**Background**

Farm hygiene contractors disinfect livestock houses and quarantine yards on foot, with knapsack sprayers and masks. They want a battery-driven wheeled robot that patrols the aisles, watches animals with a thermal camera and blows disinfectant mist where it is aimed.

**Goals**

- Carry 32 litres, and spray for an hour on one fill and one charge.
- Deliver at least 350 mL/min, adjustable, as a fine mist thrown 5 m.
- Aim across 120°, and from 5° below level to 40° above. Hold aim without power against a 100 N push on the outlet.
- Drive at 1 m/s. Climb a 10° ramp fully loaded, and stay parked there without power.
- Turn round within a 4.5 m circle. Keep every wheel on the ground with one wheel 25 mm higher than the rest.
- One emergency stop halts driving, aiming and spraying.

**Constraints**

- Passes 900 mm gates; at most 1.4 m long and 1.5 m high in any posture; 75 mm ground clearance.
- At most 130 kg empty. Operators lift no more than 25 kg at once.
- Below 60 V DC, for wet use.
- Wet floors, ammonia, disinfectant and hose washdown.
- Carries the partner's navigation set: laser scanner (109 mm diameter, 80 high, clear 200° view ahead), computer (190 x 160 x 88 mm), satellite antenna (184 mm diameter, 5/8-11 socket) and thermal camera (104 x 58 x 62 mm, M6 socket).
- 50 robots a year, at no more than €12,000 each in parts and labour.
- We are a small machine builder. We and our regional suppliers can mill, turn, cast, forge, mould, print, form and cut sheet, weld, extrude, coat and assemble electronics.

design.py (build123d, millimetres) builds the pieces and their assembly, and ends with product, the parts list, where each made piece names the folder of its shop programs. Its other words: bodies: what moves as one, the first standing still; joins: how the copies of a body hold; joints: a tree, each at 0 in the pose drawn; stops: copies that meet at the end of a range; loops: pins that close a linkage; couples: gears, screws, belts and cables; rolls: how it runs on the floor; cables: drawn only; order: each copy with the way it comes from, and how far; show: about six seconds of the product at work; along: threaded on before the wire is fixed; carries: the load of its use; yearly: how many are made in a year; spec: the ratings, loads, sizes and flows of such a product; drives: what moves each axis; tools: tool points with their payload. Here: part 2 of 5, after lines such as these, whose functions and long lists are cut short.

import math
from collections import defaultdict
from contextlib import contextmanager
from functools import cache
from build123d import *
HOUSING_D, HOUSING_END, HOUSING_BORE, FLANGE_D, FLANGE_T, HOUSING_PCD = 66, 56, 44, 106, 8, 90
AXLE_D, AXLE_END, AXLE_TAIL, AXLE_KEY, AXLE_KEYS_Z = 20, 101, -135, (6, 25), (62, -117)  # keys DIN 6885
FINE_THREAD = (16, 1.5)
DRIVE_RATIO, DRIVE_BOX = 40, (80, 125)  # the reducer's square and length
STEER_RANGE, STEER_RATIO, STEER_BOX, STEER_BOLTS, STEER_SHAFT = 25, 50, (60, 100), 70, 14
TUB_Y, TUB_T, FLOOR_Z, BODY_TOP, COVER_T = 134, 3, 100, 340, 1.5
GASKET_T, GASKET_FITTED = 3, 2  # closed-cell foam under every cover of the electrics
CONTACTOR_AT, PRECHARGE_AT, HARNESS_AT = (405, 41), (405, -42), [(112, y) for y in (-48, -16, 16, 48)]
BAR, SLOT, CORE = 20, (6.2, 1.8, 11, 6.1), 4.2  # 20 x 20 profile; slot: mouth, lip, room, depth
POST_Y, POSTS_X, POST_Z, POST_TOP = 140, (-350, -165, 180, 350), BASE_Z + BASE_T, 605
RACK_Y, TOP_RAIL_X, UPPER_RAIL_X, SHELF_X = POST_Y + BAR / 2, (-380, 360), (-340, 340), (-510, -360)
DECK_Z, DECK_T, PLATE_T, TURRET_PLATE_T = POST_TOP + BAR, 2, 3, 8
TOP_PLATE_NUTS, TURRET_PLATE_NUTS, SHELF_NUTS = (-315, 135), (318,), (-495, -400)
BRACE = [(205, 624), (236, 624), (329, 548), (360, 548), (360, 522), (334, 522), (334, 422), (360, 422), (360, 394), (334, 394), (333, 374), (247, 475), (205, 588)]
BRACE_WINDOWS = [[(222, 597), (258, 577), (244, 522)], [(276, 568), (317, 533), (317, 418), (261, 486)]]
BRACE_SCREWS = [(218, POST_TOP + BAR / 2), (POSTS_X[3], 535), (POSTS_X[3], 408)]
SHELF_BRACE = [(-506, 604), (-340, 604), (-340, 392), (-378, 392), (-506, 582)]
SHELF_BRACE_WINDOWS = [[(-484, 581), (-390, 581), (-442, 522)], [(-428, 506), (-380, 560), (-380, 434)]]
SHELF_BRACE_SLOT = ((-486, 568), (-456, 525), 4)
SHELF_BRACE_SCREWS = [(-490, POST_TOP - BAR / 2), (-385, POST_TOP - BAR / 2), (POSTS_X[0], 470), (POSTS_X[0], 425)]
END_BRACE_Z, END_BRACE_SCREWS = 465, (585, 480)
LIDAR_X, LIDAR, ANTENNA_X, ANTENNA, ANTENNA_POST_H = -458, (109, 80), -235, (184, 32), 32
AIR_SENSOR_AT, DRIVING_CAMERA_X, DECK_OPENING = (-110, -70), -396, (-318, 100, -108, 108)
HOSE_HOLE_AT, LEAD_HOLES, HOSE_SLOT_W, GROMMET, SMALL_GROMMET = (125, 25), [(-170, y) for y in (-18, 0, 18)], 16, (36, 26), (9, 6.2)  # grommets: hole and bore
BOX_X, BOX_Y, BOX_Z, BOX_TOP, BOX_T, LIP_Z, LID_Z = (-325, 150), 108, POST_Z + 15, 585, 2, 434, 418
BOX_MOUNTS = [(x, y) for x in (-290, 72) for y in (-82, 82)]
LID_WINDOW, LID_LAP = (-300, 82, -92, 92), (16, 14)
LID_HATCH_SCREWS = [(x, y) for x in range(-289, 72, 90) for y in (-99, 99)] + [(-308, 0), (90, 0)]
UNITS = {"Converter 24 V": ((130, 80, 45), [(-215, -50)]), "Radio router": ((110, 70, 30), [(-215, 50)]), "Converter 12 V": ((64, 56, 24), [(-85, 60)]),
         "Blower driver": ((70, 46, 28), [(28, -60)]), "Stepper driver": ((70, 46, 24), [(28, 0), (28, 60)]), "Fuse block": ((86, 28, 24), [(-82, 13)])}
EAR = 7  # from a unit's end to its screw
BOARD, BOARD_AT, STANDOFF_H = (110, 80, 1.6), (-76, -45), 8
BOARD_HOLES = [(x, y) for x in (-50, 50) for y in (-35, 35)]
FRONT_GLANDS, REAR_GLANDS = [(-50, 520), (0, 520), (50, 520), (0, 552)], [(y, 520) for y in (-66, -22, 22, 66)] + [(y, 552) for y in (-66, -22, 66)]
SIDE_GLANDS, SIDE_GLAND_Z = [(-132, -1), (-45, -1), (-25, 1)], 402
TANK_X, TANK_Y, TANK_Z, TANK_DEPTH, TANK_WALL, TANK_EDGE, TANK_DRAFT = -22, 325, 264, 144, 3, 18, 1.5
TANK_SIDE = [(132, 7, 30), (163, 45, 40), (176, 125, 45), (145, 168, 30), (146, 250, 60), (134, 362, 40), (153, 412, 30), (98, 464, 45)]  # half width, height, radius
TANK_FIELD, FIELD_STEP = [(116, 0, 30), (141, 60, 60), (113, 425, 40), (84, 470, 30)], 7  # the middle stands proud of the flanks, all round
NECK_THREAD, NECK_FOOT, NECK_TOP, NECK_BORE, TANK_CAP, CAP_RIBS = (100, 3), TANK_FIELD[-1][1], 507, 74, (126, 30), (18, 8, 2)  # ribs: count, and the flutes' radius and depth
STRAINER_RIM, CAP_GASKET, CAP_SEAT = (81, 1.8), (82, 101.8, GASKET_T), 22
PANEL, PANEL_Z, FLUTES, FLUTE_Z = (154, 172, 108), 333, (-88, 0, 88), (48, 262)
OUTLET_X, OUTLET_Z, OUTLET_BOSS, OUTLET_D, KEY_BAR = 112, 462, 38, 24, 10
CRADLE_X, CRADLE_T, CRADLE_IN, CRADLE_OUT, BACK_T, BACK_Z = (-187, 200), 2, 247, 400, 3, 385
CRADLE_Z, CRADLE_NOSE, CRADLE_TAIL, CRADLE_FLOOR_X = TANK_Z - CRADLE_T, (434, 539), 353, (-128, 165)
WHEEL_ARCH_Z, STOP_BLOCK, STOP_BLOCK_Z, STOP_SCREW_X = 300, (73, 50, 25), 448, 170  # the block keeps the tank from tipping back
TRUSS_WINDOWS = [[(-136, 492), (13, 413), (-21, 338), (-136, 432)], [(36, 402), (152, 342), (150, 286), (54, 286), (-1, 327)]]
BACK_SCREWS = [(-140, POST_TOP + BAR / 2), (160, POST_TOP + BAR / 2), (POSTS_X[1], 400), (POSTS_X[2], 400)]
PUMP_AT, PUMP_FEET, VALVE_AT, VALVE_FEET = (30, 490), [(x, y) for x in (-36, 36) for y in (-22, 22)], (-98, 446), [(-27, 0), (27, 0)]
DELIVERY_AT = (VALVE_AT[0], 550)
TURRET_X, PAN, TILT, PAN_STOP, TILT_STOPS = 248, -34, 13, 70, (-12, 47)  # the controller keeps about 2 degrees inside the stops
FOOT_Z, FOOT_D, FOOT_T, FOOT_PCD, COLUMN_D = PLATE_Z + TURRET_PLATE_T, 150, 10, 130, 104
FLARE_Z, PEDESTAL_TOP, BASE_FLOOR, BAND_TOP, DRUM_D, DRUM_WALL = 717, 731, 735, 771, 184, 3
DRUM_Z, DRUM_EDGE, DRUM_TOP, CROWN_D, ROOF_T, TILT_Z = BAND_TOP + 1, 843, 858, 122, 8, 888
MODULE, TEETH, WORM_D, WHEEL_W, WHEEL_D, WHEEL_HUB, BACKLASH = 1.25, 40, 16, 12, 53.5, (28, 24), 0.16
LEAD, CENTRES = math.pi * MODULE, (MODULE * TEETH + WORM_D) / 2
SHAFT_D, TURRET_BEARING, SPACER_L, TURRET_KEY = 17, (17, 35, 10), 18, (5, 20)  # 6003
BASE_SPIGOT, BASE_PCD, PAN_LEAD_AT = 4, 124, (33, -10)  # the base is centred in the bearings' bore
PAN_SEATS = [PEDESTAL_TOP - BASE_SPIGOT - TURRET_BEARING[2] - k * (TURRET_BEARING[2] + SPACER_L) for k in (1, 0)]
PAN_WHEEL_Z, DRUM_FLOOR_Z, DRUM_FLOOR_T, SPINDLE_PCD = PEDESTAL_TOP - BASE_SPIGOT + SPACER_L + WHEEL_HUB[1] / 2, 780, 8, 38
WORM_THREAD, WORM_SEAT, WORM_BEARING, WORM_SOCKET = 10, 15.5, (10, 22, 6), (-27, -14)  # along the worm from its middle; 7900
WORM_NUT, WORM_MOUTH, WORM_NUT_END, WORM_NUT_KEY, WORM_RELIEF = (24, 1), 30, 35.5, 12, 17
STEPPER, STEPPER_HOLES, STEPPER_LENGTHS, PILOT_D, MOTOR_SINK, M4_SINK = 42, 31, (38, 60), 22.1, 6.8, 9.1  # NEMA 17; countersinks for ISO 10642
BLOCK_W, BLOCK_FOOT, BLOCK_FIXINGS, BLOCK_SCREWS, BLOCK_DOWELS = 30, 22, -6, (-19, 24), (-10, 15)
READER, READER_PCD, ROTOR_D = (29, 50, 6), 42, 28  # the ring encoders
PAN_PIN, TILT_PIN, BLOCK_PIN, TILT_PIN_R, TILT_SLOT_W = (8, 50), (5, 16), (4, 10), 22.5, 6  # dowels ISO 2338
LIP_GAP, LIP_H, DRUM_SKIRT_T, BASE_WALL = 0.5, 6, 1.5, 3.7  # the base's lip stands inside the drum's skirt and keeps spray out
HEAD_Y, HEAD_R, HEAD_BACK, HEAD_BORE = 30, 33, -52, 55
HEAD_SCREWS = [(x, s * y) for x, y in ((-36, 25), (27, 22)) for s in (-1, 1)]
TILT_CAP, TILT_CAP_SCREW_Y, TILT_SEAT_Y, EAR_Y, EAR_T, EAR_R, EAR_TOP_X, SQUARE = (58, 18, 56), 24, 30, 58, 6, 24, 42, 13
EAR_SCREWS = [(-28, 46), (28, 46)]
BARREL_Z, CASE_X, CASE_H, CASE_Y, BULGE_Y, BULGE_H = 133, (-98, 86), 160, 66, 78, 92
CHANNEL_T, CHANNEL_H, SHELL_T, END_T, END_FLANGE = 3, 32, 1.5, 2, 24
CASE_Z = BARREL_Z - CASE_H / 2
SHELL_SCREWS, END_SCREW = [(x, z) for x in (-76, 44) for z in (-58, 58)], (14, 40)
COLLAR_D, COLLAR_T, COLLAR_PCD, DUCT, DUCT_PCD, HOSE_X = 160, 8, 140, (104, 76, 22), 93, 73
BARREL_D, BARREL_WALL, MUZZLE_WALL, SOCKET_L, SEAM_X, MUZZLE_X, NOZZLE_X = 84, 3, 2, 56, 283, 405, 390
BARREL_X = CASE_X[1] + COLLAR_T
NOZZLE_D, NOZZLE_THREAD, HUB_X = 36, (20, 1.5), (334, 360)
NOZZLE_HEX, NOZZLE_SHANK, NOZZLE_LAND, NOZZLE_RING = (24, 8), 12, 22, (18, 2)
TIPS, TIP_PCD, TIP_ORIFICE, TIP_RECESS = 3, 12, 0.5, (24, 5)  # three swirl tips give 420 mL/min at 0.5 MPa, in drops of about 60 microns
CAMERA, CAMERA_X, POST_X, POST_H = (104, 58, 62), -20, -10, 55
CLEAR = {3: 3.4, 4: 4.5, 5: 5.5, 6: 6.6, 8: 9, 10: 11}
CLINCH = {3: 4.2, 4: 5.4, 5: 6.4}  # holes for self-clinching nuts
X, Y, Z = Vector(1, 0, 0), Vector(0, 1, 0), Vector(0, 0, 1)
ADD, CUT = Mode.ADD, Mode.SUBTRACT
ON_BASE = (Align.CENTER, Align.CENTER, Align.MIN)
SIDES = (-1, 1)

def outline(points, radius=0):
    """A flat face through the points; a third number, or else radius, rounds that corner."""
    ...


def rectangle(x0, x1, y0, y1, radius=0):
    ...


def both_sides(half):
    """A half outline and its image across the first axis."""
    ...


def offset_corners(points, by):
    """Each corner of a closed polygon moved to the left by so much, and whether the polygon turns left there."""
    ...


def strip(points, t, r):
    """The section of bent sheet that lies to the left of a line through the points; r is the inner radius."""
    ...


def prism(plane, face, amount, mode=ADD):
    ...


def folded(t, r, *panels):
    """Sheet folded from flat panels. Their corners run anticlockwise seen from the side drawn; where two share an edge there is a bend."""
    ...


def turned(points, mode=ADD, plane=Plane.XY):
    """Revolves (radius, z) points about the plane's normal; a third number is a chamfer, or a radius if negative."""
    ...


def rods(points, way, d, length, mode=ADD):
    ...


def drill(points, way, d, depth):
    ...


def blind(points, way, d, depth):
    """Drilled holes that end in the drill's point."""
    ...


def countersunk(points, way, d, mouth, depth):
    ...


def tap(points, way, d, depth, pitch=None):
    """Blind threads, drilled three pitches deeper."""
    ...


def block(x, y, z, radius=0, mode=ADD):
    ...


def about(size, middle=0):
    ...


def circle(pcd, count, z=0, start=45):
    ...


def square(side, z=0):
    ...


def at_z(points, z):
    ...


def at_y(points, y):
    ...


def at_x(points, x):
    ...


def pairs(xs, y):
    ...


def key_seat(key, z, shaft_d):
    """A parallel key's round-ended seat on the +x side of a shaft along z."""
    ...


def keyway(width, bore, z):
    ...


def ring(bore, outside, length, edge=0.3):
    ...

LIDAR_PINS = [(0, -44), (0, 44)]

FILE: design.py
def make_lidar_shelf():
    with BuildPart() as p:
        prism(Plane.XY, rectangle(SHELF_X[0], TOP_RAIL_X[0] - 2, -RACK_Y, RACK_Y, 4), PLATE_T)
        drill(at_z(pairs(SHELF_NUTS, POST_Y), 0), Z, CLEAR[5], PLATE_T)
        drill([(x, 0, 0) for x in (LIDAR_X, DRIVING_CAMERA_X)], Z, CLEAR[6], PLATE_T)
        drill([(LIDAR_X + x, y, 0) for x, y in LIDAR_PINS], Z, 4.2, PLATE_T)
    return p.part


def truss(rim, windows, screws, t, radius=4):
    """An upright plate from y = 0 to -t."""
    with BuildPart() as p:
        with BuildSketch(Plane.XZ):
            add(outline(rim, 2))
            for window in windows:
                add(outline(window, radius), mode=CUT)
            for hole, d in screws:
                with Locations(hole):
                    Circle(d / 2, mode=CUT)
        extrude(amount=t)
    return p.part


def make_corner_brace():
    return truss(BRACE, BRACE_WINDOWS, [(q, CLEAR[5]) for q in BRACE_SCREWS], PLATE_T)


def make_shelf_brace():
    blank, (a, b, width) = truss(SHELF_BRACE, SHELF_BRACE_WINDOWS, [(q, CLEAR[5]) for q in SHELF_BRACE_SCREWS], PLATE_T), SHELF_BRACE_SLOT
    with BuildSketch() as slot:
        SlotCenterPoint((Vector(a) + Vector(b)) / 2, b, width)
    with BuildPart() as p:
        add(blank)
        prism(Plane.XZ, slot.sketch, PLATE_T, CUT)
    return p.part


def make_end_brace():
    w, top = RACK_Y, DECK_Z - 0.5
    rim = [(-w, top), (-w, END_BRACE_Z), (-w + 26, END_BRACE_Z), (0, top - 46), (w - 26, END_BRACE_Z), (w, END_BRACE_Z), (w, top)]
    windows = [[(s * (w - 22), top - 22), (s * (w - 22), END_BRACE_Z + 24), (s * 6, top - 22)] for s in SIDES]
    return truss(rim, windows, [((s * POST_Y, z), CLEAR[5]) for s in SIDES for z in END_BRACE_SCREWS], PLATE_T, 6)


ANTENNA_THREAD = (15.875, 25.4 / 11)  # 5/8-11 UNC


def make_antenna_post():
    h, r = ANTENNA_POST_H, ANTENNA_THREAD[0] / 2
    with BuildPart() as p:
        turned([(0, 0), (35, 0, 0.5), (35, 8, 1), (22, 12), (22, h, 1), (6.3, h), (6.3, h + 4), (r, h + 4), (r, h + 17, 1.5), (0, h + 17)])
        tap([(0, 0, 0)], Z, 8, 16)
    return p.part


def make_camera_post():
    """Foot, neck and platform, with an M6 stud."""
    h = POST_H
    with BuildPart() as p:
        turned([(0, 0), (13, 0, 0.5), (13, 31, -9), (4.5, 33), (4.5, 42), (14, 42, 3), (14, h, 0.5), (2.3, h), (2.3, h + 2), (3, h + 2), (3, h + 9, 0.7), (0, h + 9)])
        tap([(0, 0, 0)], Z, 6, 15)
    return p.part


def unit_screws():
    return [(x + s * (size[0] / 2 + EAR), y) for size, spots in UNITS.values() for x, y in spots for s in SIDES]


def make_box_tray():
    """Its corners, and its seams with the lid, are welded tight."""
    (a, b), y, gap, top = BOX_X, BOX_Y, 2 * BOX_T + 0.5, BOX_TOP - COVER_T
    knee, end = BOX_Z + gap, BOX_T + 0.2
    half = [(y - gap, BOX_Z), (y - gap, knee), (y, knee), (y, top - 1), (y - 1, top)]
    wall = half + [(-u, z) for u, z in reversed(half)]
    lip = [(a + gap, BOX_Z), (b - gap, BOX_Z), (b - gap, knee), (b - end, knee), (b - end, LIP_Z), (a + end, LIP_Z), (a + end, knee), (a + gap, knee)]
    with BuildPart() as p:
        folded(BOX_T, BOX_T, at_z([(a, -y), (a, y), (b, y), (b, -y)], BOX_Z), at_x(wall[::-1], a), at_x(wall, b), at_y(lip, -y), at_y(lip[::-1], y))
        drill(at_z(BOX_MOUNTS, BOX_Z), Z, CLEAR[5], BOX_T)
        drill(at_z(unit_screws(), BOX_Z), Z, CLINCH[4], BOX_T)
        drill([(BOARD_AT[0] + u, BOARD_AT[1] + v, BOX_Z) for u, v in BOARD_HOLES], Z, 4.2, BOX_T)
        drill(at_z(HARNESS_AT, BOX_Z), Z, 16.3, BOX_T)
        drill(at_x(FRONT_GLANDS, a), X, 16.3, BOX_T)
        drill(at_x(REAR_GLANDS, b), -X, 16.3, BOX_T)
        for s in SIDES:
            drill([(x, s * y, SIDE_GLAND_Z) for x, side in SIDE_GLANDS if side == s], Y * -s, 16.3, BOX_T)
    return p.part


def make_box_lid():
    y = BOX_Y + COVER_T
    with BuildPart() as p:
        prism(Plane.YZ.offset(BOX_X[0] - 3), strip([(y, LID_Z), (y, BOX_TOP), (-y, BOX_TOP), (-y, LID_Z)], COVER_T, COVER_T), BOX_X[1] - BOX_X[0] + 6)
        prism(Plane.XY.offset(BOX_TOP), rectangle(*LID_WINDOW, 8), -COVER_T, CUT)
        drill(at_z(LID_HATCH_SCREWS, BOX_TOP), -Z, CLINCH[4], COVER_T)
    return p.part


def hatch_plate(t):
    (a, b, c, d), (along, across) = LID_WINDOW, LID_LAP
    block((a - along, b + along), (c - across, d + across), (0, t), 12)
    drill(at_z(LID_HATCH_SCREWS, 0), Z, CLEAR[4], t)


def make_box_hatch():
    with BuildPart() as p:
        hatch_plate(COVER_T)
    return p.part


def make_box_gasket():
    with BuildPart() as p:
        hatch_plate(GASKET_T)
        prism(Plane.XY, rectangle(*LID_WINDOW, 8), GASKET_T, CUT)
    return p.part


def make_sprayer_board():
    with BuildPart() as p:
        block(about(BOARD[0]), about(BOARD[1]), (0, BOARD[2]))
        drill(at_z(BOARD_HOLES, 0), Z, 3.2, BOARD[2])
    return p.part


# ================================================================ Tanks and cradles

BACK_NUTS = [(x + u, z + v) for (x, z), feet in ((PUMP_AT, PUMP_FEET), (VALVE_AT, VALVE_FEET)) for u, v in feet]


def make_cradle_back():
    a, b = CRADLE_X
    windows = [[(85, 480), (140, 520), (140, 598), (85, 598)], [(-146, 394), (60, 394), (60, 422), (-146, 422)]]
    holes = [(q, CLEAR[5]) for q in BACK_SCREWS] + [(q, CLINCH[4]) for q in BACK_NUTS] + [(DELIVERY_AT, GROMMET[0])]
    return truss([(a, BACK_Z), (b, BACK_Z), (b, DECK_Z - 1), (a, DECK_Z - 1)], windows, holes, BACK_T, 12)


WALL_IN, WALL_OUT, WALL_TOP = RACK_Y + BACK_T, CRADLE_OUT - CRADLE_T, DECK_Z - 1


def make_cradle_front_wall():
    low, high = CRADLE_NOSE
    rim = [(WALL_IN, BACK_Z, 0), (CRADLE_IN, low), (WALL_OUT, low, 0), (WALL_OUT, high, 0), (WALL_IN + 22, WALL_TOP), (WALL_IN, WALL_TOP, 0)]
    return truss(rim, [[(178, 430), (236, 460), (236, 572), (178, 596)], [(268, 458), (372, 458), (372, 522), (268, 560)]], [], CRADLE_T, 8)


def make_cradle_rear_wall():
    """Its lower edge arches over the rear tyre."""
    rim = [(WALL_IN, BACK_Z, 0), (CRADLE_IN, WHEEL_ARCH_Z), (WALL_OUT - 22, WHEEL_ARCH_Z, 10), (WALL_OUT - 12, CRADLE_Z), (WALL_OUT, CRADLE_Z, 0), (WALL_OUT, CRADLE_TAIL, 0), (WALL_IN + 30, WALL_TOP),
           (WALL_IN, WALL_TOP, 0)]
    return truss(rim, [[(178, 400), (234, 354), (234, 518), (178, 588)], [(272, 322), (372, 322), (372, 346), (296, 436), (272, 436)]], [], CRADLE_T, 8)


def make_cradle_truss():
    (a, b), (low, high) = CRADLE_X, CRADLE_NOSE
    return truss([(a, high), (a, low), (24, CRADLE_Z), (b, CRADLE_Z), (b, CRADLE_TAIL)], TRUSS_WINDOWS, [], CRADLE_T, 10)


def make_cradle_web():
    """Its windows, notches and hole leave a straight way to every screw on the back."""
    a, b, (fore, aft), top = CRADLE_X[0] + CRADLE_T, CRADLE_X[1] - CRADLE_T, CRADLE_FLOOR_X, 475
    rim = [(a, top, 0), (a, CRADLE_NOSE[0], 0), (-150, 412, 10), (fore, CRADLE_Z), (aft, CRADLE_Z), (b, WHEEL_ARCH_Z, 0), (b, top, 0), (90, top), (80, 456, 6), (-20, 456, 6), (-30, top)]
    windows = [[(-138, 458), (-108, 292), (-50, 292), (-50, 458)], [(-20, 292), (95, 292), (95, 432), (-20, 432)]]
    return truss(rim, windows, [(BACK_SCREWS[-1], 16), ((STOP_SCREW_X, STOP_BLOCK_Z + STOP_BLOCK[2] / 2), CLINCH[5])], CRADLE_T, 8)


def make_cradle_floor():
    w = WALL_OUT - CRADLE_IN - CRADLE_T
    with BuildPart() as p:
        block(CRADLE_FLOOR_X, about(w), (0, CRADLE_T))
        drill([(x, 0, 0) for x in (-80, 40, 115)], Z, 50, CRADLE_T)  # drains
    return p.part


def make_cradle_key():
    with BuildPart() as p:
        Box(KEY_BAR, 120, KEY_BAR, align=ON_BASE)
    return p.part


def make_stop_block():
    """It lies between the tank's waist and the cradle's rear wall, and comes off to let the tank out."""
    l, w, h = STOP_BLOCK
    with BuildPart() as p:
        block((-l, 0), about(w), about(h))
        drill([(STOP_SCREW_X - CRADLE_X[1] + CRADLE_T, -w / 2, 0)], Y, CLEAR[5], w)
    return p.part


@cache
def tank_skin(inset=0):
    """The tank's outside, or the face so far in from it. It parts on y = 0."""
    def section(side, y, by):
        points = side + [(-x, z, r) for x, z, r in reversed(side)]
        return Plane.XZ.offset(y) * outline([(x, z, r - by if convex else r + by) for (x, z, convex), (_, _, r) in zip(offset_corners(points, by), points)])

    def shell(side, depth):
        with BuildPart(mode=Mode.PRIVATE) as half:
            loft([section(side, 0, inset), section(side, depth, inset + depth * math.tan(math.radians(TANK_DRAFT)))], ruled=True)
            fillet(half.faces().sort_by(Axis.Y)[0].edges(), TANK_EDGE - inset)
        return half.part

    face, (top, foot, high) = TANK_DEPTH / 2 - inset, PANEL
    field, flanks = shell(TANK_FIELD, face), shell(TANK_SIDE, face - FIELD_STEP)
    with BuildPart() as p:
        add([field, flanks])
        dents = [(0, PANEL_Z, top, foot, high, 12, 3)] + [(x, sum(FLUTE_Z) / 2, 18, 18, FLUTE_Z[1] - FLUTE_Z[0], 8.5, 4) for x in FLUTES]
        for x, z, top, foot, h, r, depth in dents:
            grow = lambda by: outline([(x + s * (w / 2 + by), z + k * (h / 2 + by)) for s, k, w in ((-1, -1, foot), (1, -1, foot), (1, 1, top), (-1, 1, top))], r + by)
            loft([Plane.XZ.offset(face + 1) * grow(1 + 0.4 * inset), Plane.XZ.offset(face - depth) * grow(0.4 * inset - depth)], ruled=True, mode=CUT)
        groove = lambda by: outline([(-14 - by, -5), (14 + by, -5), (6.5 + by, KEY_BAR + 2 + by, 6 + by), (-6.5 - by, KEY_BAR + 2 + by, 6 + by)])
        loft([Plane.XZ * groove(inset), Plane.XZ.offset(face + 1) * groove(inset + 2)], ruled=True, mode=CUT)
        mirror(about=Plane.XZ)
        r = OUTLET_BOSS / 2 - inset
        turned([(0, NECK_FOOT - 60), (r, NECK_FOOT - 60), (r, OUTLET_Z - inset, inset - 4), (0, OUTLET_Z - inset)], plane=Plane((OUTLET_X, 0, 0)))
        fillet(p.edges(Select.NEW), 3 + inset)
        r, blend = NECK_THREAD[0] / 2 - inset, NECK_FOOT + 4 - 0.4 * inset
        turned([(0, NECK_FOOT - 20), (r + 8, NECK_FOOT - 20), (r + 8, blend - 8), (r, blend, -8 - inset), (r, NECK_TOP - inset, inset - 3.5), (0, NECK_TOP - inset)])
    return p.part


def make_tank():
    """Moulded in one piece with its threaded neck."""
    outside, inside = tank_skin(), tank_skin(TANK_WALL)
    with BuildPart() as p:
        add(outside)
        add(inside, mode=CUT)
        drill([(0, 0, NECK_TOP)], -Z, NECK_BORE, TANK_WALL + 1)
        drill([(OUTLET_X, 0, OUTLET_Z)], -Z, OUTLET_D, TANK_WALL + 1)
    return p.part


def cap_blank():
    (d, h), r = TANK_CAP, NECK_THREAD[0] / 2
    with BuildPart() as p:
        turned([(r, 0, 1), (d / 2, 0, 2), (d / 2, h, -10), (0, h), (0, CAP_SEAT), (r + 1, CAP_SEAT), (r + 1, CAP_SEAT - 6), (r, CAP_SEAT - 6)])
    return p.part


def make_tank_cap():
    blank, (d, h), (count, radius, depth) = cap_blank(), TANK_CAP, CAP_RIBS
    with BuildPart() as p:
        add(blank)
        drill(circle(d + 2 * (radius - depth), count, 0, 0), Z, 2 * radius, h)
        drill([(0, 0, h)], -Z, 2, h - CAP_SEAT)  # vent
    return p.part


# ================================================================ Turret

# The heads of two of the base's screws are the pan's stops; the pin in the drum's floor runs between them.
STOP_ANGLE = PAN_STOP + 2 * math.degrees(math.asin((PAN_PIN[0] + 10) / 2 / BASE_PCD))
BASE_SCREWS = [circle(BASE_PCD, 1, start=a)[0][:2] for a in (270 - STOP_ANGLE, 270 + STOP_ANGLE, 90)]
PAN_PIN_AT = (0, -BASE_PCD / 2)
READER_SCREWS = [q[:2] for q in circle(READER_PCD, 2)]
CEILING_Z = PAN_SEATS[0] - SPACER_L + READER[2]
on_base = lambda places: [(-z, CENTRES - BLOCK_FIXINGS, PEDESTAL_TOP) for z in places]


def make_pedestal():
    seat, low = TURRET_BEARING[1] / 2, PAN_SEATS[0]
    with BuildPart() as p:
        turned([(42, FOOT_Z, 1), (FOOT_D / 2, FOOT_Z, 0.5), (FOOT_D / 2, FOOT_Z + FOOT_T, 1.5), (COLUMN_D / 2, FOOT_Z + FOOT_T), (COLUMN_D / 2, FLARE_Z), (FOOT_D / 2 - 2, FLARE_Z, 4),
                (FOOT_D / 2 - 2, PEDESTAL_TOP, 0.5), (seat, PEDESTAL_TOP, 0.6), (seat, low), (15, low), (15, CEILING_Z), (42, CEILING_Z, -2)])
        drill(circle(FOOT_PCD, 4, FOOT_Z, 0), Z, CLEAR[8], FOOT_T)
        drill(at_z(BASE_SCREWS, PEDESTAL_TOP), -Z, CLEAR[6], PEDESTAL_TOP - FLARE_Z)
        drill([(*PAN_LEAD_AT, PEDESTAL_TOP)], -Z, 10, PEDESTAL_TOP - CEILING_Z + 1)
        tap(at_z(READER_SCREWS, CEILING_Z), Z, 3, 7)
    return p.part


def make_pan_base():
    r, spigot, low = DRUM_D / 2, TURRET_BEARING[1] / 2 - 0.02, PEDESTAL_TOP - BASE_SPIGOT + 0.1
    lip, inner, top = r - DRUM_SKIRT_T - LIP_GAP, r - BASE_WALL, BAND_TOP + LIP_H
    with BuildPart() as p:
        turned([(15, low), (spigot, low, 0.4), (spigot, PEDESTAL_TOP), (r, PEDESTAL_TOP, 1.5), (r, BAND_TOP, 0.4), (lip, BAND_TOP), (lip, top, 0.3), (inner, top, 0.3), (inner, BASE_FLOOR), (15, BASE_FLOOR)])
        drill(at_z(BASE_SCREWS, BASE_FLOOR), -Z, CLEAR[6], BASE_FLOOR - PEDESTAL_TOP)
        drill([(*PAN_LEAD_AT, BASE_FLOOR)], -Z, 10, BASE_FLOOR - PEDESTAL_TOP)
        countersunk(on_base(BLOCK_SCREWS), Z, CLEAR[4], M4_SINK, BASE_FLOOR - PEDESTAL_TOP)
        drill(on_base(BLOCK_DOWELS), Z, BLOCK_PIN[0] + 0.02, BASE_FLOOR - PEDESTAL_TOP)
    return p.part


WORM_ROOT, WORM_TIP = WORM_D / 2 - 1.25 * MODULE, WORM_D / 2 + MODULE
WORM_GAP = LEAD / 2 - 2.5 * MODULE * math.tan(math.radians(20))  # width at the root
WORM_END, WORM_HOLLOW, SOCKET_D, SOCKET_FLAT = WORM_SEAT + WORM_BEARING[2], 5.5, 5.08, 2.02


def worm_blank(stock=0):
    """As turned, with so much on each journal for grinding."""
    journal, neck, (low, high) = WORM_BEARING[0] / 2 - 0.002 + stock, WORM_ROOT - 0.2, WORM_SOCKET
    with BuildPart() as p:
        turned([(2, low), (journal, low, 0.4), (journal, -WORM_SEAT), (neck, -WORM_SEAT), (neck, -WORM_THREAD, -0.6), (WORM_TIP, -WORM_THREAD), (WORM_TIP, WORM_THREAD), (neck, WORM_THREAD, -0.6),
                (neck, WORM_SEAT), (journal, WORM_SEAT), (journal, WORM_END, 0.4), (WORM_HOLLOW / 2, WORM_END), (WORM_HOLLOW / 2, high), (2, high)])
    return p.part


def make_worm():
    """One right-hand start; a groove crosses +x at z = 0. The motor's shaft slides in the D-shaped socket, and so takes no thrust."""
    top, (low, high) = WORM_TIP + 0.3, WORM_SOCKET
    wide = WORM_GAP / 2 + (top - WORM_ROOT) * math.tan(math.radians(20))
    gap = Plane.XZ * outline([(WORM_ROOT, -WORM_GAP / 2), (top, -wide), (top, wide), (WORM_ROOT, WORM_GAP / 2)])
    turn = Solid.sweep(gap, Wire([Edge.make_helix(LEAD, LEAD, WORM_D / 2)]), is_frenet=True)
    blank = worm_blank()
    with BuildSketch() as socket:
        Circle(SOCKET_D / 2)
        add(rectangle(SOCKET_FLAT, SOCKET_D, *about(SOCKET_D)), mode=CUT)
    with BuildPart() as p:
        add(blank)
        for k in range(-3, 3):
            add(Pos(0, 0, k * LEAD) * turn, mode=CUT)
        prism(Plane.XY.offset(low), socket.sketch, high - low, CUT)
    return p.part


def make_worm_nut():
    """Run in until the two angular bearings have no play, and held there by threadlocker. Its outer end is the tilt head's pilot in the drum's roof."""
    r, pilot, nose = WORM_NUT[0] / 2, PILOT_D / 2 - 0.04, WORM_BEARING[1] / 2 - 0.3
    with BuildPart() as p:
        turned([(WORM_RELIEF / 2, WORM_END), (nose, WORM_END), (nose, WORM_END + 2), (r, WORM_END + 2, 0.5), (r, WORM_MOUTH - 0.5, 0.5), (pilot, WORM_MOUTH - 0.5), (pilot, WORM_NUT_END, 0.5),
                (WORM_NUT_KEY / 2, WORM_NUT_END), (WORM_NUT_KEY / 2, WORM_END + 3), (WORM_RELIEF / 2, WORM_END + 3)])
        hexagon(WORM_NUT_KEY + 0.1, (WORM_END, WORM_NUT_END), CUT)
    return p.part


def worm_bore(plane, beyond):
    """Both bearings' seat, H7, from the nut's thread at +z down to a shoulder, and a relief so far beyond it."""
    seat, r, foot = WORM_BEARING[1] / 2 + 0.005, WORM_NUT[0] / 2, WORM_END + 1.3
    turned([(0, WORM_MOUTH), (r, WORM_MOUTH), (r, foot), (r - 0.5, foot), (r - 0.5, WORM_END - 0.5), (seat, WORM_END - 0.5), (seat, -WORM_END), (WORM_RELIEF / 2, -WORM_END),
            (WORM_RELIEF / 2, -WORM_END - beyond), (0, -WORM_END - beyond)], CUT, plane)


BLOCK_DROP, MOTOR_FLANGE, WHEEL_NOTCH = PAN_WHEEL_Z - BASE_FLOOR, 5, WHEEL_D + 1.5


def make_worm_block():
    """Carries the pan worm along z; the wheel lies toward +x, the base's floor toward -y."""
    w, face = BLOCK_W / 2, MOTOR_FLANGE - WORM_MOUTH
    with BuildPart() as p:
        block(about(STEPPER), (-BLOCK_DROP, STEPPER / 2), (-WORM_MOUTH, face), 1)
        prism(Plane.XY.offset(face), outline([(x, y, r) for y, x, r in both_sides([(-BLOCK_DROP, BLOCK_FOOT / 2, 1), (0, w, 10), (w, w, 13)])]), WORM_MOUTH - face)
        worm_bore(Plane.XY, WORM_MOUTH - WORM_END)
        drill([(0, 0, -WORM_MOUTH)], Z, PILOT_D, 2.2)
        drill(square(STEPPER_HOLES, -WORM_MOUTH), Z, CLEAR[3], MOTOR_FLANGE)
        drill([(CENTRES, -WHEEL_W / 2 - 2, 0)], Y, WHEEL_NOTCH, STEPPER)
        tap([(BLOCK_FIXINGS, -BLOCK_DROP, z) for z in BLOCK_SCREWS], Y, 4, 7)
        blind([(BLOCK_FIXINGS, -BLOCK_DROP, z) for z in BLOCK_DOWELS], Y, BLOCK_PIN[0] - 0.01, 8)
    return p.part


SPINDLE_END = PAN_SEATS[0] - SPACER_L - 12


def make_pan_spindle():
    r, thread, shoulder, low = SHAFT_D / 2, FINE_THREAD[0] / 2, PAN_WHEEL_Z + WHEEL_HUB[1] / 2, PAN_SEATS[0] - SPACER_L
    with BuildPart() as p:
        turned([(4, SPINDLE_END, 0.5), (thread, SPINDLE_END, 1), (thread, low + 1), (6.9, low + 1), (6.9, low + 4), (r, low + 4, 0.6), (r, shoulder), (11, shoulder), (11, DRUM_FLOOR_Z - 7, -1),
                (25, DRUM_FLOOR_Z - 7, 0.5), (25, DRUM_FLOOR_Z, 0.5), (9.98, DRUM_FLOOR_Z), (9.98, DRUM_FLOOR_Z + 3, 0.5), (4, DRUM_FLOOR_Z + 3, 0.8)])
        key_seat(TURRET_KEY, PAN_WHEEL_Z, SHAFT_D)
        drill(circle(SPINDLE_PCD, 4, DRUM_FLOOR_Z), -Z, 4, 7)
    return p.part


def make_shaft_spacer():
    return ring(SHAFT_D + 0.2, 22, SPACER_L)


def make_pan_spacer():
    return ring(30, TURRET_BEARING[1] - 0.2, SPACER_L)


DRUM_SCREWS = circle(DRUM_D, 3, DRUM_FLOOR_Z + DRUM_FLOOR_T / 2, 0)


def make_drum_floor():
    r = DRUM_D / 2 - DRUM_WALL - 0.1
    with BuildPart() as p:
        Cylinder(r, DRUM_FLOOR_T, align=ON_BASE)
        drill([(0, 0, 0)], Z, 20, DRUM_FLOOR_T)
        countersunk(circle(SPINDLE_PCD, 4, DRUM_FLOOR_T), -Z, CLEAR[4], M4_SINK, DRUM_FLOOR_T)
        drill(circle(BASE_PCD, 6, 0, -30)[:5], Z, 32, DRUM_FLOOR_T)
        drill([(*PAN_PIN_AT, 0)], Z, PAN_PIN[0] - 0.02, DRUM_FLOOR_T)
        for x, y, _ in circle(2 * r, 3, 0, 0):
            tap([(x, y, DRUM_FLOOR_T / 2)], Vector(-x, -y), 3, 8)
    return p.part


TILT_MOTOR_SCREWS = [(x - CENTRES, y) for x, y, _ in square(STEPPER_HOLES)]
READER_LEAD_AT = (0, TILT_CAP[1] - READER[2] / 2)


def make_drum():
    r, inner, roof = DRUM_D / 2, DRUM_D / 2 - DRUM_WALL, DRUM_TOP - ROOF_T
    with BuildPart() as p:
        turned([(inner, DRUM_Z + LIP_H, 0.5), (r - DRUM_SKIRT_T, DRUM_Z + LIP_H), (r - DRUM_SKIRT_T, DRUM_Z, 0.3), (r, DRUM_Z, 0.3), (r, DRUM_EDGE, -2),
                (CROWN_D / 2, DRUM_TOP), (0, DRUM_TOP), (0, roof), (CROWN_D / 2 + 4, roof), (inner, DRUM_EDGE - 4)])
        drill([(-CENTRES, 0, DRUM_TOP)], -Z, PILOT_D, ROOF_T)
        drill(at_z(HEAD_SCREWS, DRUM_TOP), -Z, CLEAR[4], ROOF_T)
        drill([(*READER_LEAD_AT, DRUM_TOP)], -Z, 6, ROOF_T)
        countersunk(at_z(TILT_MOTOR_SCREWS, DRUM_TOP), -Z, CLEAR[3], MOTOR_SINK, ROOF_T)
        for x, y, z in DRUM_SCREWS:
            drill([(x, y, z)], Vector(-x, -y), CLEAR[3], DRUM_WALL + 1)
    return p.part


HEAD_FOOT = DRUM_TOP - TILT_Z
TILT_CAP_SCREWS = [(Vector(a, s * TILT_CAP_SCREW_Y, b), Vector(-a, 0, -b).normalized()) for s in SIDES for a, b in ((HEAD_R, 0), (0, HEAD_R))]


def make_tilt_head():
    """About the tilt axis; the worm stands upright behind the wheel."""
    with BuildPart() as p:
        prism(Plane.XZ.offset(-HEAD_Y), outline([(HEAD_BACK, HEAD_FOOT, 0), (HEAD_R, HEAD_FOOT, 0), (HEAD_R, HEAD_R, HEAD_R - 5), (HEAD_BACK + 3, HEAD_R, 20), (HEAD_BACK, HEAD_FOOT + 8, 0)]), 2 * HEAD_Y)
        drill([(0, -HEAD_Y, 0)], Y, HEAD_BORE, 2 * HEAD_Y)
        worm_bore(Plane((-CENTRES, 0, 0), z_dir=-Z), 1.5)
        drill([(*READER_LEAD_AT, HEAD_FOOT)], Z, 6, 5)
        tap(at_z(HEAD_SCREWS, HEAD_FOOT), Z, 4, 8)
        for at, way in TILT_CAP_SCREWS:
            drill([at], way, CLEAR[4], 7)
    return p.part


def bearing_cap():
    """A 6003 seat and the lip seal's, in one bore; z runs along the tilt axis."""
    (d, inner, outer), seat = TILT_CAP, TURRET_BEARING[1] / 2 - 0.01
    turned([(15, inner), (HEAD_BORE / 2 - 0.015, inner, 0.6), (HEAD_BORE / 2 - 0.015, HEAD_Y), (d / 2, HEAD_Y), (d / 2, outer, 2), (seat, outer, 0.6), (seat, TILT_SEAT_Y), (15, TILT_SEAT_Y)])
    for way in (X, Y):
        drill([way * (HEAD_BORE / 2) + Z * TILT_CAP_SCREW_Y], -way, 4, 14)


TILT_PIN_AT, TILT_PIN_SINK = circle(2 * TILT_PIN_R, 1, TILT_CAP[2], 90 + sum(TILT_STOPS) / 2)[0], 9


def make_tilt_cap():
    """The left cap, with the hole for the stop pin."""
    with BuildPart() as p:
        bearing_cap()
        blind([TILT_PIN_AT], -Z, TILT_PIN[0] - 0.02, TILT_PIN_SINK + 1)
    return p.part


def make_encoder_cap():
    """The right cap, which carries the encoder's reader."""
    with BuildPart() as p:
        bearing_cap()
        tap(at_z(READER_SCREWS, TILT_CAP[1]), Z, 3, 7)
    return p.part


TILT_SHAFT_END = EAR_Y + EAR_T - 0.5


def make_tilt_shaft():
    with BuildPart() as p:
        turned(both_sides([(0, TILT_SHAFT_END), (SHAFT_D / 2, TILT_SHAFT_END, 0.5)]))
        key_seat(TURRET_KEY, 0, SHAFT_D)
        for s in SIDES:
            prism(Plane.XY.offset(s * (EAR_Y + 3) - 3.5), rectangle(*about(30), *about(30)) - rectangle(*about(SQUARE - 0.04), *about(SQUARE - 0.04)), 7, CUT)
            tap([(0, 0, s * TILT_SHAFT_END)], Z * -s, 5, 12)
    return p.part

def make_tilt_ear():
    """The left ear; its flange carries the sprayer, and the ends of its curved slot are the tilt's stops."""
    y, w, knee = -EAR_Y - EAR_T, EAR_TOP_X, CASE_Z - 2.5 * EAR_T
    half = (TILT_STOPS[1] - TILT_STOPS[0]) / 2 - math.degrees((TILT_SLOT_W - TILT_PIN[0]) / 2 / TILT_PIN_R)
    with BuildSketch() as slot:
        SlotArc(Edge.make_circle(TILT_PIN_R, start_angle=90 - half, end_angle=90 + half), TILT_SLOT_W)
    with BuildPart() as p:
        prism(Plane.YZ.offset(-w), strip([(-HEAD_Y - 2, CASE_Z), (y, CASE_Z), (y, -EAR_R)], EAR_T, 1.5 * EAR_T), 2 * w)
        shape = outline([(-w, CASE_Z + 1), (-w, knee - 2), (-18, -EAR_R + 0.5, 17.5), (18, -EAR_R + 0.5, 17.5), (w, knee - 2), (w, CASE_Z + 1)])
        prism(Plane.XZ, shape, -y + 1, Mode.INTERSECT)
        prism(Plane.XZ, rectangle(*about(SQUARE), *about(SQUARE)), -y, CUT)
        prism(Plane.XZ, slot.sketch, -y, CUT)
        drill([(x, -u, CASE_Z) for x, u in EAR_SCREWS], -Z, 5, EAR_T)
    return p.part


# ================================================================ Sprayer, about the barrel's axis (x)

END_SCREWS = pairs((CASE_X[0] + END_SCREW[0], CASE_X[1] - END_SCREW[0]), END_SCREW[1])
CAMERA_LEAD_AT, GRILLE_GLAND_Y, GRILLE_GLAND_Z = (30, 0), 18, -54
GRILLE_GLANDS = [(s * GRILLE_GLAND_Y, GRILLE_GLAND_Z) for s in SIDES]
COLLAR_NUTS = [q[:2] for q in circle(COLLAR_PCD, 6, start=0)]


def case_channel(holes):
    y, z = CASE_Y - SHELL_T, -CASE_H / 2
    with BuildPart() as p:
        prism(Plane.YZ.offset(CASE_X[0]), strip([(-y, z + CHANNEL_H), (-y, z), (y, z), (y, z + CHANNEL_H)], CHANNEL_T, CHANNEL_T), CASE_X[1] - CASE_X[0])
        drill(at_y([q for q in SHELL_SCREWS if q[1] < 0], -y), Y, CLINCH[4], 2 * y)
        for points, d in [(END_SCREWS, CLEAR[4]), *holes]:
            drill(at_z(points, z), Z, d, CHANNEL_T)
    return p.part


def make_sprayer_floor():
    return case_channel([([(x, s * u) for x, u in EAR_SCREWS for s in SIDES], CLEAR[5]), ([(HOSE_X, 0)], SMALL_GROMMET[0])])


def make_sprayer_roof():
    return case_channel([([(POST_X, 0)], CLEAR[6]), ([CAMERA_LEAD_AT], SMALL_GROMMET[0])])


def make_sprayer_shell():
    top, knee = CASE_H / 2 - 2, BULGE_H / 2
    line = [(-CASE_Y, top), (-CASE_Y, knee + 2), (-BULGE_Y, knee - 2), (-BULGE_Y, -knee + 2), (-CASE_Y, -knee - 2), (-CASE_Y, -top)]
    with BuildPart() as p:
        prism(Plane.YZ.offset(CASE_X[0]), strip(line, SHELL_T, SHELL_T), CASE_X[1] - CASE_X[0])
        drill(at_y(SHELL_SCREWS, -CASE_Y), Y, CLEAR[4], SHELL_T)
    return p.part


def case_end():
    """An end plate with its face on x = 0, and two flanges toward -x."""
    h, knee, y = CASE_H / 2 - CHANNEL_T, BULGE_H / 2, CASE_Y - SHELL_T - CHANNEL_T - 0.5
    flange = y - CHANNEL_T - 0.5
    half = [(flange, -h), (flange, -h + 6), (y, -h + 9), (y, -knee + 1), (BULGE_Y - 2.5, -knee + 5)]
    half += [(u, -z) for u, z in reversed(half)]
    folded(END_T, END_T, at_x(half + [(-u, z) for u, z in reversed(half)], 0),
           at_z([(0, -flange), (0, flange), (-END_FLANGE, flange), (-END_FLANGE, -flange)], h), at_z([(0, flange), (0, -flange), (-END_FLANGE, -flange), (-END_FLANGE, flange)], -h))
    drill(at_z(pairs([-END_SCREW[0]], END_SCREW[1]), h), -Z, CLINCH[4], 2 * h)


def make_sprayer_front():
    with BuildPart() as p:
        case_end()
        drill([(0, 0, 0)], -X, DUCT[0] + 0.4, END_T)
        drill(at_x(COLLAR_NUTS, 0), -X, CLINCH[3], END_T)
        drill([(HOSE_X - CASE_X[1], 0, -CASE_H / 2)], Z, SMALL_GROMMET[0], 6)
    return p.part


def make_intake_grille():
    with BuildPart() as p:
        case_end()
        for z in range(-32, 60, 10):
            for s in SIDES:
                prism(Plane.YZ.offset(-END_T), rectangle(*about(48, s * 28), *about(6, z), 2.9), END_T, CUT)
        drill(at_x(GRILLE_GLANDS, 0), -X, 16.3, END_T)
    return p.part


def make_collar():
    """Along z from the case's front face; its neck is the blower's duct."""
    outside, bore, length = DUCT
    with BuildPart() as p:
        turned([(bore / 2, -length, 0.5), (outside / 2, -length, 0.8), (outside / 2, 0), (COLLAR_D / 2, 0, 0.4), (COLLAR_D / 2, COLLAR_T, 2), (bore / 2, COLLAR_T, 0.5)])
        drill(at_z(COLLAR_NUTS, 0), Z, CLEAR[3], COLLAR_T)
        drill(circle(DUCT_PCD, 4, -length), Z, CLEAR[4], length + COLLAR_T)
        drill([(0, -outside / 2, HOSE_X - CASE_X[1])], Y, 6.5, 16)
    return p.part


SOCKET_SCREW_Z = 14


def make_barrel_socket():
    r = BARREL_D / 2 + 0.1
    with BuildPart() as p:
        turned([(r, 0, 0.5), (51, 0, 0.4), (51, 20, -40), (r + 1.2, SOCKET_L), (r, SOCKET_L)])
        tap(circle(DUCT_PCD, 4), Z, 4, 13)
        for way in (X, -Y):
            drill([way * 51 + Z * SOCKET_SCREW_Z], -way, 5, 12)
    return p.part


def make_barrel():
    with BuildPart() as p:
        rods([(0, 0, 0)], Z, BARREL_D, SEAM_X - BARREL_X)
        drill([(0, 0, 0)], Z, BARREL_D - 2 * BARREL_WALL, SEAM_X - BARREL_X)
    return p.part


def make_muzzle():
    """The barrel's last length, with three arms that hold the nozzle; z counts from the tilt axis."""
    r, inner, mouth, (a, b) = BARREL_D / 2, BARREL_D / 2 - BARREL_WALL, BARREL_D / 2 - MUZZLE_WALL, HUB_X
    with BuildPart() as p:
        turned([(inner - 1.6, SEAM_X - 20), (inner - 0.2, SEAM_X - 20, 0.5), (inner - 0.2, SEAM_X), (r, SEAM_X), (r, MUZZLE_X, 0.6), (mouth, MUZZLE_X), (mouth - 0.4, SEAM_X + 16), (inner - 2.4, SEAM_X)])
        turned([(0, a), (13, a), (NOZZLE_D / 2 - 1, a + 12), (NOZZLE_D / 2 - 1, b), (0, b)])
        for angle in (30, 150, 270):
            prism(Plane.XZ.rotated((0, 0, angle)).offset(-1.5), outline([(11, a + 2), (mouth + 0.5, a - 14), (mouth + 0.5, b - 14), (11, b - 2)]), 3)
        drill([(0, 0, a)], Z, NOZZLE_SHANK + 0.5, b - a)
        hexagon(NOZZLE_HEX[0] + 0.5, (b - NOZZLE_HEX[1], b), CUT)
    return p.part


CAP_FOOT, TIP_SEAT = HUB_X[1] + 0.5, NOZZLE_X - TIP_RECESS[1]
RING_X, CAP_THREAD_X, CAP_FLOOR, BARB_X = CAP_FOOT + 3.5, CAP_FOOT + 8, TIP_SEAT - 6, HUB_X[0] - 24


def nozzle_blank():
    (a, b), r, land, shank, end = HUB_X, NOZZLE_THREAD[0] / 2, NOZZLE_LAND / 2 - 0.05, NOZZLE_SHANK / 2, CAP_FLOOR - 2
    corner, groove = 0.58 * NOZZLE_HEX[0], NOZZLE_LAND / 2 - 0.8 * NOZZLE_RING[1]
    with BuildPart() as p:
        turned([(1.5, BARB_X), (1.9, BARB_X), (2.5, BARB_X + 5), (2.5, BARB_X + 5.5), (2.1, BARB_X + 5.5), (2.1, BARB_X + 12), (2.5, BARB_X + 12), (2.5, a - 9), (shank, a - 9, 1), (shank, b - NOZZLE_HEX[1]),
                (corner, b - NOZZLE_HEX[1], 0.5), (corner, CAP_FOOT), (land, CAP_FOOT), (land, RING_X - 1.4), (groove, RING_X - 1.4), (groove, RING_X + 1.4), (land, RING_X + 1.4), (land, RING_X + 3, 0.4),
                (r - 1.1, RING_X + 3), (r - 1.1, CAP_THREAD_X + 1), (r, CAP_THREAD_X + 1), (r, end, 0.7), (7.5, end), (7.5, b - 3), (2.5, b - 6), (2.5, a - 4), (1.5, a - 4.6)])
    return p.part


def make_nozzle():
    """A hose barb, a thread for its own nut, a hexagon that lies in the muzzle's hub, the O-ring's groove and a thread for the cap."""
    blank, (flats, deep) = nozzle_blank(), NOZZLE_HEX
    with BuildSketch() as corners:
        Circle(flats)
        RegularPolygon(flats / 2, 6, major_radius=False, mode=CUT)
    with BuildPart() as p:
        add(blank)
        prism(Plane.XY.offset(HUB_X[1] - deep), corners.sketch, deep + 1, CUT)
    return p.part


def make_nozzle_cap():
    """It carries the swirl tips, and stops on the nozzle's hexagon."""
    r, land, well = NOZZLE_THREAD[0] / 2, NOZZLE_LAND / 2, TIP_RECESS[0] / 2
    with BuildPart() as p:
        turned([(land, CAP_FOOT, 0.8), (NOZZLE_D / 2, CAP_FOOT, 0.4), (NOZZLE_D / 2, NOZZLE_X, -4), (well, NOZZLE_X, 0.5), (well, TIP_SEAT), (0, TIP_SEAT), (0, CAP_FLOOR), (r + 0.3, CAP_FLOOR),
                (r + 0.3, CAP_FLOOR - 4), (r, CAP_FLOOR - 4), (r, CAP_THREAD_X), (land, CAP_THREAD_X)])
        drill(circle(TIP_PCD, TIPS, TIP_SEAT, 0), -Z, 5, TIP_SEAT - CAP_FLOOR)
    return p.part


# ================================================================ Bought parts

CAP_HEADS = {3: (5.5, 3), 4: (7, 4), 5: (8.5, 5), 6: (10, 6), 8: (13, 8), 10: (16, 10)}
BUTTON_HEADS = {3: (5.7, 1.65), 4: (7.6, 2.2), 5: (9.5, 2.75), 6: (10.5, 3.3)}
STUD_L, CLAMP_H = 15, 7


def hexagon(flats, z, mode=ADD):
    prism(Plane.XY.offset(z[0]), outline([q[:2] for q in circle(flats / math.cos(math.pi / 6), 6, start=0)]), z[1] - z[0], mode)


def make_screw(kind, d, length):
    shank = [(0, -length), (d / 2, -length, 0.12 * d)]
    with BuildPart() as p:
        if kind == "Cap":
            head, top = CAP_HEADS[d]
            turned([*shank, (d / 2, 0), (head / 2, 0), (head / 2, top, 0.1 * d), (0, top)])
        elif kind == "Button":
            head, top = BUTTON_HEADS[d]
            turned([*shank, (d / 2, 0), (head / 2, 0), (head / 2, 0.15 * top), (0.45 * head, 0.4 * top), (0.2 * head, top), (0, top)])
        else:
            top = 0
            turned([*shank, *([(d / 2, -0.62 * d), (1.12 * d, 0)] if kind == "Countersunk" else [(d / 2, 0)]), (0, 0)])
        hexagon({"Cap": 0.8, "Set": 0.5}.get(kind, 0.6) * d, (top - 0.38 * d, top), CUT)
    return p.part


def make_nut(d, flats, height, collar=0):
    with BuildPart() as p:
        hexagon(flats, (0, height))
        turned([(0, 0), (flats / 2, 0), (0.58 * flats, 0.06 * flats), (0.58 * flats, height - 0.06 * flats), (flats / 2, height), (0, height)], Mode.INTERSECT)
        if collar:
            turned([(0, height), (0.47 * flats, height), (0.4 * flats, height + collar), (0, height + collar)])
        drill([(0, 0, 0)], Z, d, height + collar)
    return p.part


def make_ring(bore, outside, length):
    return ring(bore, outside, length, 0)


def make_bearing_ring(size, outer):
    bore, outside, width = size
    split = bore + 0.32 * (outside - bore)
    return ring(split + 0.5, outside, width, 0.3) if outer else ring(bore, split, width, 0.3)


def make_angular_ring(size, outer):
    """The balls between the two slanted races are left undrawn; thrust goes from the inner ring at z = 0 to the outer one at the other face."""
    bore, outside, width = size
    rim, mean = (outside if outer else bore) / 2, (bore + outside) / 4 + 0.1 * outer
    with BuildPart() as p:
        turned([(rim, 0, 0.3), (mean, 0), (mean, width / 3), (mean - 1, 2 * width / 3), (mean - 1, width), (rim, width, 0.3)])
    return p.part


def make_seal(bore, outside, width):
    r, o = bore / 2, outside / 2
    with BuildPart() as p:
        turned([(o, 0, 0.4), (o, width), (r + 1, width), (r + 0.02, width - 4), (r + 0.02, width - 5), (r + 2.5, width - 5), (r + 2.5, width - 2), (o - 2, width - 2), (o - 2, 0)])
    return p.part


def make_o_ring(bore, cord):
    with BuildPart() as p:
        Torus((bore + cord) / 2, cord / 2)
    return p.part


def make_circlip():
    clip = ring(46, 54.9, 2, 0)
    with BuildPart() as p:
        add(clip)
        block((0, 30), about(12), (0, 2), mode=CUT)
    return p.part


def make_key(key):
    with BuildPart() as p:
        with BuildSketch(Plane.YZ):
            SlotOverall(key[1] - 0.1, key[0], rotation=90)
        extrude(amount=key[0])
    return p.part


def make_stud(d):
    with BuildPart() as p:
        turned([(0, 0), (d / 2, 0), (d / 2, STUD_L, 0.1 * d), (0, STUD_L)])
    return p.part


def make_clinch_nut(d, outside, height):
    with BuildPart() as p:
        turned([(d / 2, -0.9), (CLINCH[d] / 2, -0.9), (CLINCH[d] / 2, 0), (outside / 2, 0), (outside / 2, height), (d / 2, height)])
    return p.part


def make_slot_nut():
    with BuildPart() as p:
        prism(Plane.YZ.offset(-5), outline([(y, z) for z, y in both_sides([(-0.6, 2.9), (-SLOT[1], 2.9), (-SLOT[1], 5.2), (-3.3, 5.2), (-5.4, 3.1)])]), 10)
        drill([(0, 0, 0)], -Z, 5, 6)
    return p.part


def make_end_cap():
    with BuildPart() as p:
        block(about(BAR), about(BAR), (0, 3), 1.5)
        rods([(0, 0, 0)], -Z, CORE + 0.05, 7)
    return p.part


def make_gland():
    with BuildPart() as p:
        turned([(0, -8), (8, -8), (8, 0), (7.6, 0), (7.6, 5.5), (10.6, 5.5), (10.6, 19), (10, 20.1), (7.6, 25), (0, 25)])
        hexagon(19, (0, 3.5))
        drill([(0, 0, -8)], Z, 10, 33)
    return p.part


def make_grommet(size, grip):
    r, bore = size[0] / 2, size[1] / 2
    lip = 0.7 if r < 10 else 1.2
    with BuildPart() as p:
        turned([(bore, 1.5), (r + 2 * lip, 1.5, -1), (r + 2 * lip, 0), (r, 0), (r, -grip), (r + lip, -grip), (r - 0.3, -grip - 2), (bore, -grip - 2)])
    return p.part


def make_cable_clamp():
    """A stick-on base and a tie round the line, which runs along x."""
    with BuildPart() as p:
        block(about(20), about(20), (0, 2.5), 2)
        rods([(-2.5, 0, CLAMP_H)], X, 11, 5)
        drill([(-2.5, 0, CLAMP_H)], X, 8.2, 5)
    return p.part


SERVO_HOLES, SERVO_LENGTHS = circle(70, 4), (145, 100)


def make_servo(length, release=False):
    """A 60 mm flange with a 50 pilot; the encoder, and the brake if it has one, lie under the rear cover. The brake's release has a socket for a Bowden cable."""
    with BuildPart() as p:
        block(about(60), about(60), (0, 8), 3)
        prism(Plane.XY.offset(8), outline([(a * u, b * v) for a, b, (u, v) in ((1, 1, (30, 12)), (1, 1, (12, 30)), (-1, 1, (12, 30)), (-1, 1, (30, 12)), (-1, -1, (30, 12)), (-1, -1, (12, 30)), (1, -1, (12, 30)), (1, -1, (30, 12)))], 2), length - 30)
        turned([(0, length - 22), (28, length - 22), (28, length, 3), (0, length)])
        rods([(0, 0, 0)], -Z, 49.95, 3)
        block(about(22), (28, 40), (length - 52, length - 26), 2)
        if release:
            rods([(0, 24, length - 12)], Y, 10, 14)
        drill(SERVO_HOLES, Z, CLEAR[5], 8)
        turned([(0, -3), (7.1, -3), (7.1, 11.9), (13.3, 11.9), (13.3, 48.1), (0, 48.1)], CUT)
    return p.part


def make_servo_shaft():
    with BuildPart() as p:
        turned([(0, -30), (7, -30, 0.5), (7, 12), (13, 12), (13, 48), (0, 48)])
        block((0, 9), about(5), (-28, -8))
    return p.part


def reducer_axis(size):
    """The input's depth below the output face, and how far out its motor flange lies."""
    return size[0] / 2 - size[1], size[0] / 2 + 35


def reducer_case(size, bore):
    """A right-angle planetary reducer: output along z from its face at 0, input along x."""
    w, length = size
    z, x = reducer_axis(size)
    rods([(0, 0, 0)], -Z, w - 2, length - w + 1)
    block(about(w), about(w), (-length, w - length), 4)
    rods([(0, 0, z)], X, 54, x - 14)
    prism(Plane.YZ.offset(x - 14), rectangle(*about(60), *about(60, z), 3), 14)
    drill([(0, 0, z - 10.2)], Z, bore + 0.2, 20 - z)
    drill([(0, 0, -12.1)], Z, bore + 6.4, 6.2)
    drill([(0, 0, z)], X, 12.2, x)
    drill([(x, 0, z)], -X, 24.4, 34.2)
    drill([(x - 27.8, 0, z)], -X, 29.4, 6.4)
    drill([(x, 0, z)], -X, 50, 3.5)
    drill([(x, a, z + b) for a, b, _ in SERVO_HOLES], -X, 5, 14)


def make_drive_reducer():
    with BuildPart() as p:
        block(about(DRIVE_BOX[0]), about(DRIVE_BOX[0]), (-18, 0), 4)
        turned([(0, 0), (HOUSING_BORE / 2 - 0.03, 0), (HOUSING_BORE / 2 - 0.03, 7, 0.5), (0, 7)])
        reducer_case(DRIVE_BOX, 30)
        drill(circle(HOUSING_PCD, 4), -Z, 6, 16)
    return p.part


def make_steering_reducer():
    with BuildPart() as p:
        block(about(84), about(84), (-8, 0), 4)
        turned([(0, 0), (20, 0), (20, 5, 0.5), (0, 5)])
        reducer_case(STEER_BOX, 30)
        drill(square(STEER_BOLTS), -Z, CLEAR[5], 8)
    return p.part


def make_reducer_input(size):
    """Along z, which points at the motor, from the motor's flange."""
    with BuildPart() as p:
        turned([(0, 15.3 - reducer_axis(size)[1]), (6, 15.3 - reducer_axis(size)[1], 4), (6, -34), (14.5, -34), (14.5, -28), (12, -28), (12, -5), (7, -5), (7, -31), (0, -31)])
        keyway(5, 14, (-30, -5))
    return p.part


OUTPUT_COLLAR = [(15, -12), (18, -12), (18, -6), (15, -6)]


def make_drive_output():
    with BuildPart() as p:
        turned([(0, reducer_axis(DRIVE_BOX)[0] - 10), (15, reducer_axis(DRIVE_BOX)[0] - 10), *OUTPUT_COLLAR, (15, 7), (AXLE_D / 2, 7, 0.5), (AXLE_D / 2, -42), (0, -42)])
        keyway(AXLE_KEY[0], AXLE_D, (-42, 7))
    return p.part
